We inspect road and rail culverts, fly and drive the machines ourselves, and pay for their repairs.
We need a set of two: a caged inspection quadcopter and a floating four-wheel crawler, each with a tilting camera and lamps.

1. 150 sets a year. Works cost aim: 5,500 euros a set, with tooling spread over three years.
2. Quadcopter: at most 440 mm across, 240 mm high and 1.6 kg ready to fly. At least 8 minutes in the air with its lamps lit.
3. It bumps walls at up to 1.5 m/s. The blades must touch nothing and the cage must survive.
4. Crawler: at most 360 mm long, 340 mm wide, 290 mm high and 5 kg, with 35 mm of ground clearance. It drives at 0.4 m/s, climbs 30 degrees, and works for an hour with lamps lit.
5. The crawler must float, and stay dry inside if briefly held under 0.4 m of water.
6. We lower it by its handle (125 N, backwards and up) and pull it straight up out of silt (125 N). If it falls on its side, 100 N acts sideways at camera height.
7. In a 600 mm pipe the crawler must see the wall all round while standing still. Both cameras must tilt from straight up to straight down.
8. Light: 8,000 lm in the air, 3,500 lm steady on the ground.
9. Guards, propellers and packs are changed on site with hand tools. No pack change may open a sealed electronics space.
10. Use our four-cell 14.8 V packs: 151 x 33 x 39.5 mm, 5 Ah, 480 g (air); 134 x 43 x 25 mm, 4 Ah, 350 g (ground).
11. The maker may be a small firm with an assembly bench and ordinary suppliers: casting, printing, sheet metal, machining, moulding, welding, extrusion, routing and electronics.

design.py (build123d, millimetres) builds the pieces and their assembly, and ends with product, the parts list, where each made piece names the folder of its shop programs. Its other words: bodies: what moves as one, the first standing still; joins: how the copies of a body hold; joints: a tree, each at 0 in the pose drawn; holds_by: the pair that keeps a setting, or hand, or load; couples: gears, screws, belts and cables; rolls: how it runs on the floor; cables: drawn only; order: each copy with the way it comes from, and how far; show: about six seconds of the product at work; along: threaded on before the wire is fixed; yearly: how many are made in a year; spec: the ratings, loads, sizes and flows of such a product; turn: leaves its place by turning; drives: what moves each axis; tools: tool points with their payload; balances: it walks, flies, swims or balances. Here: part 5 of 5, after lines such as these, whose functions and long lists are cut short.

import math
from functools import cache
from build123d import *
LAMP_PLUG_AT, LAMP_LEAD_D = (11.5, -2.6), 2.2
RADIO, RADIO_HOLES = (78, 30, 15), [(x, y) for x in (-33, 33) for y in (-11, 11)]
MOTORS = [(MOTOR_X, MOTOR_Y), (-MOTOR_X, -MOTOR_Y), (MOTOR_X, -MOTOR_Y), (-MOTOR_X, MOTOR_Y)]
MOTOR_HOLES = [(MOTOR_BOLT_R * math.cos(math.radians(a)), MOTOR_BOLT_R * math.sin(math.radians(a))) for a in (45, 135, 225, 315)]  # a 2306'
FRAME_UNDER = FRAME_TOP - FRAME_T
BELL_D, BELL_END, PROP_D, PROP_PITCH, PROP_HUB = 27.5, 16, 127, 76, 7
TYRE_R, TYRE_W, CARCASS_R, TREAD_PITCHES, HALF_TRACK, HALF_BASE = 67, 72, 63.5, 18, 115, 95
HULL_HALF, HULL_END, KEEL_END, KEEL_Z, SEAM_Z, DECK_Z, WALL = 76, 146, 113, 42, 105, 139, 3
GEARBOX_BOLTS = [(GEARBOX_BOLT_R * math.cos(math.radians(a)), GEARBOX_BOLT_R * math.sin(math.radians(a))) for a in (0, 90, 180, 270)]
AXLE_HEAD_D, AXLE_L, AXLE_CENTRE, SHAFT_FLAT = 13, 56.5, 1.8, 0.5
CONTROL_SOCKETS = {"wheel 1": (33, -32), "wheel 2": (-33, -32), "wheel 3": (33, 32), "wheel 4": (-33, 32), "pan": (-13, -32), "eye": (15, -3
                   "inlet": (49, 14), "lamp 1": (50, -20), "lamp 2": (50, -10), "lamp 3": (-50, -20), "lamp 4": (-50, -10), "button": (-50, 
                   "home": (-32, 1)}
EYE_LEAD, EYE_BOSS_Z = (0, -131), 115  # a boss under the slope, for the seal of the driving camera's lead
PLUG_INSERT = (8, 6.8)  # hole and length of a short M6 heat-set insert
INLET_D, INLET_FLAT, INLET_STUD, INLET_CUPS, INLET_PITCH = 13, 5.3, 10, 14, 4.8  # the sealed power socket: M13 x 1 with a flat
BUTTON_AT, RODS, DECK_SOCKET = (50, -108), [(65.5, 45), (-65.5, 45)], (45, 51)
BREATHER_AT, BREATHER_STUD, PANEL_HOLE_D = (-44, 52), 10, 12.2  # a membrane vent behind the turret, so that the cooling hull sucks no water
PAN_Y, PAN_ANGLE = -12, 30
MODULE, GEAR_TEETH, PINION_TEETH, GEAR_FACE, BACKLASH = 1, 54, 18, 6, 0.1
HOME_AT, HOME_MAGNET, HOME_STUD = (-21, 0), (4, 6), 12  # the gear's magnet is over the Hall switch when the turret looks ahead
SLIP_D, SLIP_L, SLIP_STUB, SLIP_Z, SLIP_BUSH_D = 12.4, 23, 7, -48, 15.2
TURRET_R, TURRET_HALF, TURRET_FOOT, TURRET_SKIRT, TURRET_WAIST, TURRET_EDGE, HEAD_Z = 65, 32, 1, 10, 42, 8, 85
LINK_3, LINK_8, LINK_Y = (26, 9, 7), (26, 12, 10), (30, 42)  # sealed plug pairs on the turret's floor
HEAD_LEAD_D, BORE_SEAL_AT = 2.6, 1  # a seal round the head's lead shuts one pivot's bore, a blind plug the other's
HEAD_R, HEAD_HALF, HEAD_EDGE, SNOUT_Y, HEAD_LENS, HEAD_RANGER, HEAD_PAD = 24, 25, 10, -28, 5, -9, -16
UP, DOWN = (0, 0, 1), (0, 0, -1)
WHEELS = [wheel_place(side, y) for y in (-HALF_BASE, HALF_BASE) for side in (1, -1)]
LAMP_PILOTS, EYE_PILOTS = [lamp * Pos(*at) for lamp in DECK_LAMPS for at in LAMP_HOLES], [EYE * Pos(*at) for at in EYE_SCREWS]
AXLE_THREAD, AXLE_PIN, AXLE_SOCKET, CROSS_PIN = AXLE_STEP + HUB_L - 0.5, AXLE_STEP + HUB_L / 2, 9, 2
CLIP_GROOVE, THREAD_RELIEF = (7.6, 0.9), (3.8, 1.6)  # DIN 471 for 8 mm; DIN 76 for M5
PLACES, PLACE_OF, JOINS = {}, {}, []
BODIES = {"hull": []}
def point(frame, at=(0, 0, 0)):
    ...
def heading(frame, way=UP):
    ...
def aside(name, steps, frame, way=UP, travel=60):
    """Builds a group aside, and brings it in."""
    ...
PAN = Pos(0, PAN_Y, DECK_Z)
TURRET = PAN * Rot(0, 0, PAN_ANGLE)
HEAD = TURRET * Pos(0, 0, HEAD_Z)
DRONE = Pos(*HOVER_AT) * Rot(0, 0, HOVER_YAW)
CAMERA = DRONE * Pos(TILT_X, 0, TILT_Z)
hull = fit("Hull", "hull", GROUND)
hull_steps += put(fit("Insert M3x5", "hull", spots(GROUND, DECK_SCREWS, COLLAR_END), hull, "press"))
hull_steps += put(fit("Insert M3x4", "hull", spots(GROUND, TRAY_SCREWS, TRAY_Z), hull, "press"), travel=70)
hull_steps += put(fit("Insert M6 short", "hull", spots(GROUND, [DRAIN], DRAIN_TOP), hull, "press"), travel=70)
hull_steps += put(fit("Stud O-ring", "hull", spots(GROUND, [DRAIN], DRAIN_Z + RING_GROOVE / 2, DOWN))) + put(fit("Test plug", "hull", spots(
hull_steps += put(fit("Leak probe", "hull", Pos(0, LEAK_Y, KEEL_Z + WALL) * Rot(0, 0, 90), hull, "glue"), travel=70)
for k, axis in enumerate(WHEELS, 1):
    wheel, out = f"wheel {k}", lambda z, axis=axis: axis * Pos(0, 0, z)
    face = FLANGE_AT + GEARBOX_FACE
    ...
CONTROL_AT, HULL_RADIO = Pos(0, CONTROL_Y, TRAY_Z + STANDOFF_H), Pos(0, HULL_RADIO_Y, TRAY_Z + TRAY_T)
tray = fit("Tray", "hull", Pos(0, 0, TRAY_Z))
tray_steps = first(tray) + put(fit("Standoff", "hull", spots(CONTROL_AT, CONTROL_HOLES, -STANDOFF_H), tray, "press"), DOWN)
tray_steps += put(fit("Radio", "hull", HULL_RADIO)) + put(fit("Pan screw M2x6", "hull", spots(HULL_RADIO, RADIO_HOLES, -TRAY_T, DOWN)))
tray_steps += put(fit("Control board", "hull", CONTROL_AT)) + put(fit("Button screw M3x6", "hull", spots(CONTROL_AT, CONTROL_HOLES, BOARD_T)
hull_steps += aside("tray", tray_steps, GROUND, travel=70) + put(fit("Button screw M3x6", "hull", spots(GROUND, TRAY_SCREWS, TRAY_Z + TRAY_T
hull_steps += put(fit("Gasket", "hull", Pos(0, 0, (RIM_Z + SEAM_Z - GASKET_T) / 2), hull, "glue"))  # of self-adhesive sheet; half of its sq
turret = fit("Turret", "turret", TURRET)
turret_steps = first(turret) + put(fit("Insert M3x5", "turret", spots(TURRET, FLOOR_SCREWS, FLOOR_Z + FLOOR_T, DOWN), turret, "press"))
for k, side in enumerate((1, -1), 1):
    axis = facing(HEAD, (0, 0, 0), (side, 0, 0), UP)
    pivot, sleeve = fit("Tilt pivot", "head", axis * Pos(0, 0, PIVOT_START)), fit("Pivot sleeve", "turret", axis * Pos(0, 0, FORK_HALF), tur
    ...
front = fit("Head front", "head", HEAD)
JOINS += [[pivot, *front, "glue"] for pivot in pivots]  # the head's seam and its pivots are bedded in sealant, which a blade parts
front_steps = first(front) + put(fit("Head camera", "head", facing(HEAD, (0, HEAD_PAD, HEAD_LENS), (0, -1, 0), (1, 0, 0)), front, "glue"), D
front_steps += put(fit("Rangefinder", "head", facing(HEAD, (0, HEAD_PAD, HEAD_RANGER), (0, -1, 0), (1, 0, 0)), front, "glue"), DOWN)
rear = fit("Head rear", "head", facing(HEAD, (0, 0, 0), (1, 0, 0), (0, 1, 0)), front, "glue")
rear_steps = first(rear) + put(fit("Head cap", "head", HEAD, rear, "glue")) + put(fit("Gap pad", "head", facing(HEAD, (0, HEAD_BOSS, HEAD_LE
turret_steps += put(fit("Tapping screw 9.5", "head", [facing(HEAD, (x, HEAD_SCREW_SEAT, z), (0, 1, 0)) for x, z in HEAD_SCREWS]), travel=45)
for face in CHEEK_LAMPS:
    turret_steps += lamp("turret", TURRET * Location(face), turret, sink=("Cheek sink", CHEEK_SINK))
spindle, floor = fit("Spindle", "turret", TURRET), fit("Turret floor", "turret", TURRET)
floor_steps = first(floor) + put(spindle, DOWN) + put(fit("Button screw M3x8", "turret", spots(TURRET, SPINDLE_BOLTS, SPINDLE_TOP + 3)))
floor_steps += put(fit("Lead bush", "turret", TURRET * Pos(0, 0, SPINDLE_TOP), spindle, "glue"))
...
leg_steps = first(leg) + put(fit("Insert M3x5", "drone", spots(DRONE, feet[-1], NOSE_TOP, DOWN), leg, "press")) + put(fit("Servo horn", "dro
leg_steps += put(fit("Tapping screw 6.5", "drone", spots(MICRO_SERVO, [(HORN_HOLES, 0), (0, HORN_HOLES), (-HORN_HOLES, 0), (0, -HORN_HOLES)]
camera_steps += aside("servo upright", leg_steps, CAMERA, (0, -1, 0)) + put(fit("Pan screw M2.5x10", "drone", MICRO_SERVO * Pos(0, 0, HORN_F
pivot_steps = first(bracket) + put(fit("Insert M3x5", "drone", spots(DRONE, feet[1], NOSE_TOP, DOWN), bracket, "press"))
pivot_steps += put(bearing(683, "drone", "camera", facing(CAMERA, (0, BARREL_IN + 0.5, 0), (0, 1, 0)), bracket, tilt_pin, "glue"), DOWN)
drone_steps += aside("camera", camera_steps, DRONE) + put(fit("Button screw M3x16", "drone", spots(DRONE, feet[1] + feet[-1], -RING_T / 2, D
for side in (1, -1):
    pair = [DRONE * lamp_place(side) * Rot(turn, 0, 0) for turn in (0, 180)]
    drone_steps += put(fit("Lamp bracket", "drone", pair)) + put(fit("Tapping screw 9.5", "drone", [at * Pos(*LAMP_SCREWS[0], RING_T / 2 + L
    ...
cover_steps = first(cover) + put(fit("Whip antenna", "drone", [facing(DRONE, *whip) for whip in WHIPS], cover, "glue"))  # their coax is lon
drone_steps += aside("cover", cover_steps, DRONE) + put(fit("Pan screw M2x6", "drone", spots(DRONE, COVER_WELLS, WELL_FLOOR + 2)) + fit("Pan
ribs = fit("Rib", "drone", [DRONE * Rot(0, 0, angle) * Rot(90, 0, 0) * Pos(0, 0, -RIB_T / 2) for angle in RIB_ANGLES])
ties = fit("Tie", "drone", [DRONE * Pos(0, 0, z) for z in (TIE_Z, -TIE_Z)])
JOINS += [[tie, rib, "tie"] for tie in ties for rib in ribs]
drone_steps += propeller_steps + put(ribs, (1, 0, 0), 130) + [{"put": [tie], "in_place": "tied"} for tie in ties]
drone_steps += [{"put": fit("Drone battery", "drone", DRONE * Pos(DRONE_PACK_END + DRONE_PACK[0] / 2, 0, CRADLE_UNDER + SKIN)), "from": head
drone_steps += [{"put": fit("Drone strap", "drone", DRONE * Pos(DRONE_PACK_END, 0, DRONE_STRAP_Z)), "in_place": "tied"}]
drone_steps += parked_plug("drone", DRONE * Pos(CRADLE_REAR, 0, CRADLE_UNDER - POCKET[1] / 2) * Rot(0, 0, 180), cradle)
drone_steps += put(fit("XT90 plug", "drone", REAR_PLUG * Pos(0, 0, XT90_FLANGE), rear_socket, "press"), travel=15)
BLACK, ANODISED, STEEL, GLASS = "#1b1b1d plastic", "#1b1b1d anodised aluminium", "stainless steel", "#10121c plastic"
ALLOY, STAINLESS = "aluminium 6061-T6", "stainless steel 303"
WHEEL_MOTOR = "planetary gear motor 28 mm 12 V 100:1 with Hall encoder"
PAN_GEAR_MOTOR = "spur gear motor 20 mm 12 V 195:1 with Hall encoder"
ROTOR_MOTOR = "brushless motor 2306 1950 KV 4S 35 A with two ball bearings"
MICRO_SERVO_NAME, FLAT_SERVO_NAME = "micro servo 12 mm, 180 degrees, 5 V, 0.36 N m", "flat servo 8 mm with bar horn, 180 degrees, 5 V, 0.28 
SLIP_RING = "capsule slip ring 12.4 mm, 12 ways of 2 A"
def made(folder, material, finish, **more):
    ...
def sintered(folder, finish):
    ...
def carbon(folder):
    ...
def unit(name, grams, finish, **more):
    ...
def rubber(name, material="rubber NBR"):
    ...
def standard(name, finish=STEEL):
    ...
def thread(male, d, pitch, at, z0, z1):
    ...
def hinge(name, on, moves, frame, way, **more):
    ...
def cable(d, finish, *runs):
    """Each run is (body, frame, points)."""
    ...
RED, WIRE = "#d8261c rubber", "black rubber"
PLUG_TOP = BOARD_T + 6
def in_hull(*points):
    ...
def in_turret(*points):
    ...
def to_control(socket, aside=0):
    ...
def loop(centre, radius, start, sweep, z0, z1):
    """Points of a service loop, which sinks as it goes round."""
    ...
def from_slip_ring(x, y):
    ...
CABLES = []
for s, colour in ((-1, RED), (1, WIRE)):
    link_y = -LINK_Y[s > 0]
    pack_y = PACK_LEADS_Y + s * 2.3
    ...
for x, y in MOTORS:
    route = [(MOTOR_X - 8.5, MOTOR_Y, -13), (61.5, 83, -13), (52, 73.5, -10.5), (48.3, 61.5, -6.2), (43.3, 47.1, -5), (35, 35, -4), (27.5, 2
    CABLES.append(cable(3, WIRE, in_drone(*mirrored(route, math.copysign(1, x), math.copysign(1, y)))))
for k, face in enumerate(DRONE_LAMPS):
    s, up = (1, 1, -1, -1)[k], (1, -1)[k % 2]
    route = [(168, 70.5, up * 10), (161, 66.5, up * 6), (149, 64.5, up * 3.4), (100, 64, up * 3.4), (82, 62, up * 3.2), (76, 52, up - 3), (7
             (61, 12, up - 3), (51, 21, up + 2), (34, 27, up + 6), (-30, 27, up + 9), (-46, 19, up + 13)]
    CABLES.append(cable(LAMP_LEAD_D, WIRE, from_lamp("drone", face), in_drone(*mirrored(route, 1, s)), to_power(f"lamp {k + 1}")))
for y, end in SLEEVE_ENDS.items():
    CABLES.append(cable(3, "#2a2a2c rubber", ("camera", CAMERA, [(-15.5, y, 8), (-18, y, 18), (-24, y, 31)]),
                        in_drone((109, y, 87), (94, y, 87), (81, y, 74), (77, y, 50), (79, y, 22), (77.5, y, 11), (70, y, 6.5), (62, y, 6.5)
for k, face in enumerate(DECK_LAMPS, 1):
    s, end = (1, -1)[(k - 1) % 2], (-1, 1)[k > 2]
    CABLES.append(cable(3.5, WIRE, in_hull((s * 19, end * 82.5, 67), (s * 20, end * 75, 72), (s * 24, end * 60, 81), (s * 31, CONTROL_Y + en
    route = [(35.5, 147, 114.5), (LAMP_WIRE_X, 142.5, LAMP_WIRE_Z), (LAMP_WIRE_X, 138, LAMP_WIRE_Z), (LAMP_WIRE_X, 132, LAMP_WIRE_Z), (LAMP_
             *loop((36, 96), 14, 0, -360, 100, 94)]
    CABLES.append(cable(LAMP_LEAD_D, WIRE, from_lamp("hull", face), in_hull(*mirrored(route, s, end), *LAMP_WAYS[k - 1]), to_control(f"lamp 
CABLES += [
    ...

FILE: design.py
    cable(3, WIRE, in_hull((-8.5, -48, 54), (-18, -50, 56), (-36, -54, 62), (-52, -52, 74), (-50, -46, 88), (-32, -41, 90), (-18, -33, 85)), to_control("pan")),
    cable(4, WIRE, in_hull((0, PAN_Y, DECK_Z + SLIP_Z), (1, PAN_Y, 86), (10, -9, 79.5), *loop((0, 8), 20, 0, 180, 79, 78), (-19, -7, 77.5), (-10, -16, 76.5), (-1, -17, 69.5)),
          ("hull", CONTROL_AT, [(*CONTROL_SOCKETS["turret"], PLUG_TOP)])),
    cable(2, WIRE, ("hull", BRACKET, [(*HOME_AT, -6), (*HOME_AT, -10)]), in_hull((-27, -10, 81), (-37, -4, 86), (-46, 8, 98), *loop((-33, 27), 14, 180, -225, 101, 92), (-30, 9, 84)),
          to_control("home")),
    cable(LAMP_LEAD_D, WIRE, in_hull((*EYE_LEAD, 124.2), (*EYE_LEAD, EYE_BOSS_Z), (*EYE_LEAD, EYE_BOSS_Z - 3), (2, -125, 104), (7, -113, 100), *loop((0, -96), 13, 0, 360, 98, 91), (15, -66, 87), (16, -38, 85)), to_control("eye")),
    cable(2, WIRE, in_hull((*BUTTON_AT, DECK_Z - 17), (50, -106, 115), (50, -96, 112), (53, -62, 112), (59, -46, 102), (58, -50, 85), (40, -64, 84), (-20, -67, 85), (-52, -62, 86), (-59, -36, 84), (-58, 0, 80)),
          to_control("button")),
    cable(1.4, WIRE, in_hull((-8, -70, 46.5), (-22, -64, 47), (-26, -54, 52), (-42, -42, 76), (-47, 10, 82)), to_control("leak")),
    cable(3, WIRE, in_hull((0, 48, 66), (0, 47, 76), (0, 42, 81)), to_control("radio")),
    cable(HEAD_LEAD_D, WIRE, from_slip_ring(-1.1, 1.1), in_turret((-6, 7, 22), (-19, 15, 23), (-29, 22, 18), (-24, LINK_Y[0], 12), (-13, LINK_Y[0], 11))),
    cable(HEAD_LEAD_D, WIRE, in_turret((13, LINK_Y[0], 11), (21, 30, 13), (24, 26, 22), (12, 21, 28), (-18, 16, 29), (-40, 6, 31), (-51, 0, 46), (-54, 0, 72), (-50, 0, 82), (-42, 0, HEAD_Z), (-38, 0, HEAD_Z)),
          ("head", HEAD, [(-26, 0, 0), (-19, 0, 0), (-17.5, 0, 0), (-13.5, -2.5, 0.5), (-12, -8, 2), (-8, -12, 3)])),
    cable(2, WIRE, from_slip_ring(1.3, 1.1), in_turret((2, 9, 22), (-8, 28, 22), (-25, 33, 18), (-23, LINK_Y[1] - 1, 11), (-13, LINK_Y[1], 9.5))),
    cable(2, WIRE, in_turret((13, LINK_Y[1], 9.5), (26, 39, 11), (38, 20, 24), (45, 6, 48), (46.5, 3.2, HEAD_Z - 18))),
    cable(1, WIRE, ("head", HEAD, [(8, -12, 0), (11, -12, -3), (9, -12, -8), (5, -12, -9)])),
]

product = {
    "name": "Caged inspection drone and crawler",
    "yearly": 150,
    "pieces": {
        "Hull": made("hull", "ASA", BLACK),
        "Deck": made("deck", "ASA", "#2e3238 plastic"),
        "Gasket": made("gasket", "foam", "black rubber"),
        "Tray": made("tray", "aluminium 5052-H32", "aluminium"),
        "Heat plate": made("heat_plate", "aluminium 5052-H32", ANODISED),
        "Control board": made("control_board", "FR4", "green plastic"),
        "Leak probe": unit("leak sensor probe 3.3 V", 1, "blue plastic"),
        "Test plug": unit("screw plug M6x10 with 17 mm flange, stainless", 7, STEEL, material="stainless steel 316", threads=[thread(True, 6, 1, (0, 0), 0, -10)]),
        "Wheel motor": unit(WHEEL_MOTOR, 180, STEEL, threads=[thread(False, 3, 0.5, at, 0, -5.5) for at in GEARBOX_BOLTS]),
        "Wheel motor shaft": unit(WHEEL_MOTOR, 5, STEEL),
        "Motor flange": made("motor_flange", ALLOY, ANODISED),
        "Bearing housing": made("bearing_housing", ALLOY, ANODISED),
        "Axle": made("axle", STAINLESS, STEEL, threads=[thread(True, 5, 0.8, (0, 0), AXLE_L, AXLE_THREAD + THREAD_RELIEF[1])]),
        "Axle seal": rubber("radial shaft seal 8 x 16 x 4 NBR"),
        "Circlip": unit("circlip DIN 471 8 x 0.8, stainless", 0.2, STEEL, material="stainless spring steel 301", flexible=True),
        "O-ring": {"bought": "ORING 32x2", "material": "rubber NBR", "finish": "black rubber"},
        "Stud O-ring": {"bought": "ORING 7x1.5", "material": "rubber NBR", "finish": "black rubber"},
        "Lead seal": rubber("silicone single-wire seal 4.4 x 5, for a 4 mm bore and a lead of 2 to 2.4", "silicone"),
        "Head lead seal": rubber("silicone single-wire seal 4.9 x 5, for a 4.5 mm bore and a lead of 2.4 to 2.8", "silicone"),
        "Blind seal": rubber("silicone blind cavity seal 5.3 x 5, for a 4.5 mm bore", "silicone"),
        "Hex hub": made("hex_hub", ALLOY, "aluminium"),
        "Rim": unit("2.8 inch model wheel rim with 12 mm hexagon", 73, BLACK, material="PA6-GF30"),
        "Tyre": unit("all-terrain tyre 134 x 72 for a 2.8 inch rim, with foam", 205, "#38383a rubber", material="rubber NR"),
        "Eye pod": sintered("eye_pod", "#101114 plastic"),
        "Eye camera": unit("potted fisheye driving camera 12 mm, 5 V 0.6 W", 2.5, GLASS),
        "Power button": unit("latching push switch 12 mm IP67 with its panel seal, 24 V 2 A, lit green", 8, "#b9f0a0 plastic", threads=[thread(True, 12, 0.75, (0, 0), 0, -11)]),
        "Button nut": unit("panel nut M12x0.75", 1, STEEL, material="brass C360", threads=[thread(False, 12, 0.75, (0, 0), 0, 2)]),
        "Breather": unit("membrane vent M12x1.5 IP68 with its panel seal, 1.6 l/min at 7 kPa", 2, BLACK, material="PA6", threads=[thread(True, 12, 1.5, (0, 0), 0, -BREATHER_STUD)]),
        "Breather nut": unit("panel nut M12x1.5", 0.4, BLACK, material="PA6", threads=[thread(False, 12, 1.5, (0, 0), 0, 4)]),
        "Rod antenna": unit("rod antenna 2.4 GHz with M6 bulkhead stud and coax", 8, BLACK, threads=[thread(True, 6, 1, (0, 0), 0, -8)]),
        "Handle": sintered("handle", "#e2531a plastic"),
        "Battery holder": sintered("battery_holder", BLACK),
        "Holder pad": rubber("self-adhesive foam pad 80 x 30 x 3.5", "foam"),
        "Crawler battery": unit("LiPo battery 4S 14.8 V 4000 mAh with protection and thermistor", 350, BLACK),
        "Holder vent": unit("self-adhesive membrane vent 10 x 0.3, IP68", 0.1, BLACK),
        "Battery lid": sintered("battery_lid", BLACK),
        "Lid gasket": made("lid_gasket", "foam", "black rubber"),  # closed-cell EPDM sponge, as the hull's
        "Lid pad": rubber("double-sided acrylic foam tape, die-cut 38 x 20 x 1.5", "foam"),
        "Pack lead seal": rubber("silicone single-wire seal 6.4 x 5, for a 6 mm bore and a lead of 3.4 to 3.8", "silicone"),
        "Balance lead seal": rubber("silicone single-wire seal 4.9 x 5, for a 4.5 mm bore and a lead of 2.4 to 2.8", "silicone"),
        "Sealed balance plug": unit("sealed balance connector with its blind mate, five poles of 3 A, IP67, with a grommet for a round lead of 2.4 to 2.8", 2.5, "#e8e0dc plastic"),
        "Holder pocket liner": rubber("self-adhesive foam tape 7 x 1.5, 46 long", "foam"),
        "Power socket": unit("sealed push-pull panel connector M13x1, two poles of 13 A, IP68 mated and unmated", 5, BLACK, material="PA6", threads=[thread(True, INLET_D, 1, (0, 0), 0, -INLET_STUD)]),
        "Socket O-ring": {"bought": "ORING 13x1.5", "material": "rubber NBR", "finish": "black rubber"},
        "Socket nut": unit("panel nut M13x1", 0.5, BLACK, material="PA6", threads=[thread(False, INLET_D, 1, (0, 0), 0, 4)]),
        "Power plug": unit("sealed push-pull cable plug, two poles of 13 A, IP68, with a grommet for two leads of 3.4 to 3.8", 8, BLACK, material="PA6"),
        "Pan housing": made("pan_housing", ALLOY, ANODISED),
        "Pan seal": rubber("radial shaft seal 20 x 26 x 4 NBR, stainless garter"),
        "Spindle": made("spindle", STAINLESS, STEEL),
        "Lead bush": rubber("EPDM cable sleeve with collar 7 x 25", "rubber EPDM"),
        "Pan gear": made("pan_gear", "acetal (POM)", "white plastic"),
        "Pan circlip": unit("circlip DIN 471 17 x 1, stainless", 0.8, STEEL, material="stainless spring steel 301", flexible=True),
        "Home magnet": {"bought": "MAGNET 4x6"},
        "Home switch": unit("Hall switch M6, 3.3 V, with lead", 3, STEEL, threads=[thread(True, 6, 1, (0, 0), 0, HOME_STUD)]),
        "Pan pinion": made("pan_pinion", "brass C360", "brass"),
        "Pan bracket": made("pan_bracket", "aluminium 5052-H32", "aluminium"),
        "Pan motor": unit(PAN_GEAR_MOTOR, 46, STEEL, threads=[thread(False, 2.5, 0.45, (0, y), 0, -5.5) for y in (-7.5, 7.5)]),
        "Pan motor shaft": unit(PAN_GEAR_MOTOR, 3, STEEL),
        "Slip ring": unit(SLIP_RING, 7, BLACK),
        "Slip ring rotor": unit(SLIP_RING, 3, BLACK),
        "Slip ring bush": rubber("EPDM cable bush 12 x 15.2", "rubber EPDM"),
        "Turret": sintered("turret", "#85828b plastic"),
        "Turret floor": sintered("turret_floor", "#85828b plastic"),
        "Three-pole link": unit("sealed wire-to-wire connector pair, three poles of 3 A, on adhesive tape", 1.5, "white plastic"),
        "Eight-pole link": unit("sealed wire-to-wire connector pair, eight poles of 3 A, on adhesive tape", 3, "white plastic"),
        "Servo tower": sintered("servo_tower", "#85828b plastic"),
        "Pivot sleeve": made("pivot_sleeve", ALLOY, ANODISED),
        "Tilt pivot": made("tilt_pivot", STAINLESS, STEEL),
        "Tilt coupling": made("tilt_coupling", "acetal (POM)", "white plastic"),
        "Pivot seal": rubber("radial shaft seal 10 x 16 x 4 NBR"),
        "Flat servo": unit(FLAT_SERVO_NAME, 8, "red anodised aluminium"),
        "Flat servo output": unit(FLAT_SERVO_NAME, 1, STEEL),
        "Head front": sintered("head_front", BLACK),
        "Head rear": made("head_rear", ALLOY, ANODISED),
        "Head cap": sintered("head_cap", BLACK),
        "Gap pad": rubber("self-adhesive thermal gap pad 16 x 14 x 1.5, 3 W/mK", "silicone"),
        "Head camera": unit("video camera module with sealed lens, 5 V 2.5 W", 16, GLASS),
        "Rangefinder": unit("laser rangefinder module 5 V 0.3 W", 3, GLASS),
        "Frame plate": carbon("frame_plate"),
        "Guard ring": carbon("guard_ring"),
        "Rib": carbon("rib"),
        "Tie": rubber("elastic cord loop 3 mm, 70 Shore, 320 long", "rubber EPDM"),  # drawn stretched to 510, where it pulls 14 N
        "Arm tie": unit("cable tie 2.5 x 100", 0.1, BLACK, material="PA6", flexible=True),
        "Rail tie": unit("cable tie 2.5 x 100", 0.1, BLACK, material="PA6", flexible=True),
        "Wall tie": unit("cable tie 2.5 x 100", 0.1, BLACK, material="PA6", flexible=True),
        "Guard post": made("guard_post", ALLOY, ANODISED),
        "Motor stator": unit(ROTOR_MOTOR, 19, "#3a3632 paint", threads=[thread(False, 3, 0.5, at, 0, -4) for at in MOTOR_HOLES]),
        "Motor bell": unit(ROTOR_MOTOR, 14, "#6a5f56 paint", threads=[thread(True, 5, 0.8, (0, 0), -BELL_END - 4, -31)]),
        "Propeller CCW": unit("three-blade propeller 127 x 76 CCW", 4, "#26262c plastic", material="PC"),
        "Propeller CW": unit("three-blade propeller 127 x 76 CW", 4, "#26262c plastic", material="PC"),
        "Cradle": sintered("cradle", BLACK),
        "Cradle pad": rubber("self-adhesive foam pad 8 x 30 x 1.8", "foam"),
        "Body tray": sintered("body_tray", BLACK),
        "Shelf": sintered("shelf", BLACK),
        "Cover": sintered("cover", BLACK),
        "Speed controller": unit("four-channel speed controller 4S 45 A", 16, "#203a28 plastic"),
        "Bulk capacitor": unit("low-ESR electrolytic capacitor 470 uF 35 V, 10 x 16, 105 C", 2, BLACK),
        "Damper": rubber("anti-vibration spacer M3 x 8", "silicone"),
        "Flight controller": unit("flight controller with IMU and barometer, 5 V 1 W", 9, "#203a28 plastic"),
        "Power board": made("power_board", "FR4", "green plastic"),
        "Vision computer": unit("vision computer with heat sink, 5 V 5 W", 46, ANODISED, material="aluminium 6063-T6"),
        "Radio": unit("video and control radio 2.4 GHz, 14.8 V 4 W", 62, ANODISED, material="aluminium 6061-T6", threads=[thread(False, 2, 0.4, at, 0, 5) for at in RADIO_HOLES]),
        "Whip antenna": unit("whip antenna 2.4 GHz with coax", 2, BLACK),
        "USB socket": unit("USB-C panel socket with lead", 2, STEEL),
        "Nose": sintered("nose", BLACK),
        "Bezel": sintered("bezel", BLACK),
        "Foam pad": rubber("self-adhesive foam pad 48 x 14 x 1.5", "foam"),
        "Stereo camera": unit("stereo tracking camera, 64 mm base, 5 V 1.5 W", 33, GLASS),
        "Servo upright": sintered("servo_upright", BLACK),
        "Pivot bracket": sintered("pivot_bracket", BLACK),
        "Camera box": sintered("camera_box", BLACK),
        "Camera lid": sintered("camera_lid", BLACK),
        "Camera module": unit("12 MP camera module with 1.9 mm lens, 5 V 1 W", 16, GLASS),
        "Recorder": unit("4K recorder board with microSD slot, 5 V 2 W", 10, "#203a28 plastic"),
        "Recorder pad": unit("self-adhesive die-cut thermal gap pad 36 x 35 x 5, 3 W/mK", 14, "black rubber", material="silicone"),
        "Micro servo": unit(MICRO_SERVO_NAME, 18, BLACK),
        "Micro servo output": unit(MICRO_SERVO_NAME, 1, STEEL, threads=[thread(False, 2.5, 0.45, (0, 0), 4, -3)]),
        "Servo horn": unit("splined disc horn 25T, 19 mm", 2, "aluminium", material="aluminium 6061-T6"),
        "Lamp bracket": sintered("lamp_bracket", BLACK),
        "Drone battery": unit("LiPo battery 4S 14.8 V 5000 mAh with balance lead", 480, "#5f8fd0 plastic"),
        "Drone strap": rubber("silicone strap 8 x 1.5, 48 between its eyes", "silicone"),  # drawn stretched to 61
        "Lamp board": made("lamp_board", "FR4", BLACK),
        "Thermal pad": unit("adhesive acrylic thermal pad 18 x 12 x 0.5, 3 W/mK", 0.2, "grey plastic"),
        "Lamp sink": made("lamp_sink", "aluminium 6063-T6", ANODISED),
        "Cheek sink": made("cheek_sink", "aluminium 6063-T6", ANODISED),
        "Raked sink": made("raked_sink", "aluminium 6063-T6", ANODISED),
        "Lamp plug": unit("JST PH connector, three poles, header and plug", 0.8, "#f0e8dc plastic"),
        "Lamp potting": made("lamp_potting", "cast polyurethane", "clear"),  # soft and aliphatic, as sold for LEDs: it stays clear, and bears 130 C
        "XT90 socket": unit("XT90E-M panel connector 90 A", 10, "#e0a21c plastic"),
        "XT90 plug": unit("XT90 plug 90 A", 8, "#e0a21c plastic"),
        "Pocket liner": rubber("self-adhesive foam tape 7 x 1.5, 46 long", "foam"),
        "Balance plug": unit("JST XH balance plug with guard", 1.5, "#e8e0dc plastic"),
        "Bearing 688 outer ring": standard("BEARING 688"),
        "Bearing 688 inner ring": standard("BEARING 688"),
        "Bearing 683 outer ring": standard("BEARING 683"),
        "Bearing 683 inner ring": standard("BEARING 683"),
        "Bearing 6803 outer ring": standard("BEARING 6803"),
        "Bearing 6803 inner ring": standard("BEARING 6803"),
        "Insert M2x3": {"bought": "INSERT M2x3"},
        "Insert M3x4": {"bought": "INSERT M3x4"},
        "Insert M3x5": {"bought": "INSERT M3x5"},
        "Insert M6 short": unit("heat-set insert M6 x 6.8 for an 8 mm hole", 1.4, "brass", material="brass C360", threads=[thread(False, 6, 1, (0, 0), 0, -PLUG_INSERT[1])]),
        "Cap screw M3x16": standard("ISO4762 M3x16"),
        "Cap screw M3x40": standard("ISO4762 M3x40"),
        "Button screw M3x6": standard("ISO7380 M3x6"),
        "Button screw M3x8": standard("ISO7380 M3x8"),
        "Button screw M3x10": standard("ISO7380 M3x10"),
        "Button screw M3x16": standard("ISO7380 M3x16"),
        "Pan screw M2x6": standard("ISO7045 M2x6"),
        "Pan screw M2x10": standard("ISO7045 M2x10"),
        "Pan screw M2.5x6": standard("ISO7045 M2.5x6"),
        "Pan screw M2.5x10": standard("ISO7045 M2.5x10"),
        "Sunk screw M3x8": standard("ISO10642 M3x8"),
        "Tapping screw 6.5": standard("TAPPING 2.2x6.5", "blackened stainless steel"),
        "Tapping screw 9.5": standard("TAPPING 2.2x9.5", "blackened stainless steel"),
        "Set screw M3x4": standard("ISO4026 M3x4"),
        "Thin nut M6": standard("ISO4035 M6"),
        "Washer M3": standard("ISO7089 M3"),
        "Lock nut M5": standard("ISO7040 M5"),
        "Washer M5": standard("ISO7089 M5"),
        "Cross pin": standard("ISO2338 2x10"),
        "Tilt pin": standard("ISO2338 3x14"),
        "Standoff": standard("STANDOFF M3x8"),
    },

    "bodies": BODIES,
    "joins": JOINS,
    "joints": [
        *(hinge(f"wheel {k}", "hull", f"wheel {k}", Pos(point(axis, (0, 0, HALF_TRACK))), (1, 0, 0)) for k, axis in enumerate(WHEELS, 1)),
        hinge("pan", "hull", "turret", PAN, UP),
        hinge("pan motor", "hull", "pinion", PINION, UP),
        hinge("head tilt", "turret", "head", HEAD, (-1, 0, 0), range=[-90, 90]),
        {"name": "flight", "type": "turn-slide", "on": "hull", "moves": "drone", "at": point(DRONE), "axis": [0, 0, 1], "range": {"slide": [-400, 200], "turn": [-180, 180]}, "holds_by": "load"},
        *(hinge(f"rotor {k}", "drone", f"rotor {k}", DRONE * Pos(x, y, FRAME_UNDER - 8), UP) for k, (x, y) in enumerate(MOTORS, 1)),
        hinge("camera tilt", "drone", "camera", CAMERA, (0, -1, 0), range=[-90, 90]),
    ],
    "couples": [{"follows": "pan motor", "drive": "pan", "ratio": -GEAR_TEETH / PINION_TEETH, "between": ["Pan pinion-1", "Pan gear-1"]}],
    "drives": [  # the wheels' peak is what their drivers' 1.8 A gives, the pan's what 0.8 A gives, the rotors' what 20.5 A gives at 0.0049 N m an ampere; the rotors' speed is unloaded
        *({"joint": f"wheel {k}", "by": [f"Wheel motor-{k}", f"Wheel motor shaft-{k}"], "rated": 1, "peak": 1.8, "speed": 420} for k in range(1, 5)),
        {"joint": "pan", "by": ["Pan motor-1", "Pan motor shaft-1"], "rated": 0.6, "peak": 1.3, "speed": 120},
        {"joint": "head tilt", "by": ["Flat servo-1", "Flat servo output-1"], "rated": 0.08, "peak": 0.28, "speed": 300},
        *({"joint": f"rotor {k}", "by": [f"Motor stator-{k}", f"Motor bell-{k}"], "rated": 0.05, "peak": 0.1, "speed": 173000} for k in range(1, 5)),
        {"joint": "camera tilt", "by": ["Micro servo-1", "Micro servo output-1"], "rated": 0.12, "peak": 0.36, "speed": 400},
    ],
    "tools": [{"on": "Head camera-1", "at": point(HEAD, (0, SNOUT_Y, HEAD_LENS)), "payload_kg": 0}, {"on": "Camera module-1", "at": point(CAMERA_MODULE, (0, 0, 22)), "payload_kg": 0}],
    "balances": True,  # the drone flies; the crawler stands on its wheels
    "rolls": {"along": [0, -1, 0], "wheels": [[f"wheel {k}", f"Tyre-{k}"] for k in range(1, 5)]},
    "cables": CABLES,
    "order": crawler_steps + aside("drone", drone_steps, DRONE, travel=100),
    "show": [
        {"light": True, "seconds": 0.3},
        *({"move": {"roll": roll, "pan": pan, "head tilt": head, "flight.slide": climb, "flight.turn": yaw, "camera tilt": tilt,
                    **{f"rotor {k}": 1500 * step * (1 if x * y > 0 else -1) for k, (x, y) in enumerate(MOTORS, 1)}}, "seconds": 1.5}
          for step, (roll, pan, head, climb, yaw, tilt) in enumerate([(120, -90, 40, -160, -70, -60), (240, -30, 85, -230, -115, 0), (240, 100, -20, -40, -40, 70), (60, 0, 0, 0, 0, 0)], 1)),
    ],
    "spec": {
        "grams": 1400 + 4000,
        "loads": [{"on": "Handle-1", "newtons": 125, "way": [0, 0.9, 0.4]},  # the crawler is lowered by it: three times its weight
                  {"on": "Handle-1", "newtons": 125, "way": [0, 0, 1]},  # and pulled up out of silt
                  {"on": "Turret-1", "newtons": 100, "way": heading(TURRET, (1, 0, 0)), "at": point(HEAD, (-TURRET_R, 0, 0))}],  # it falls on its side
    },
}
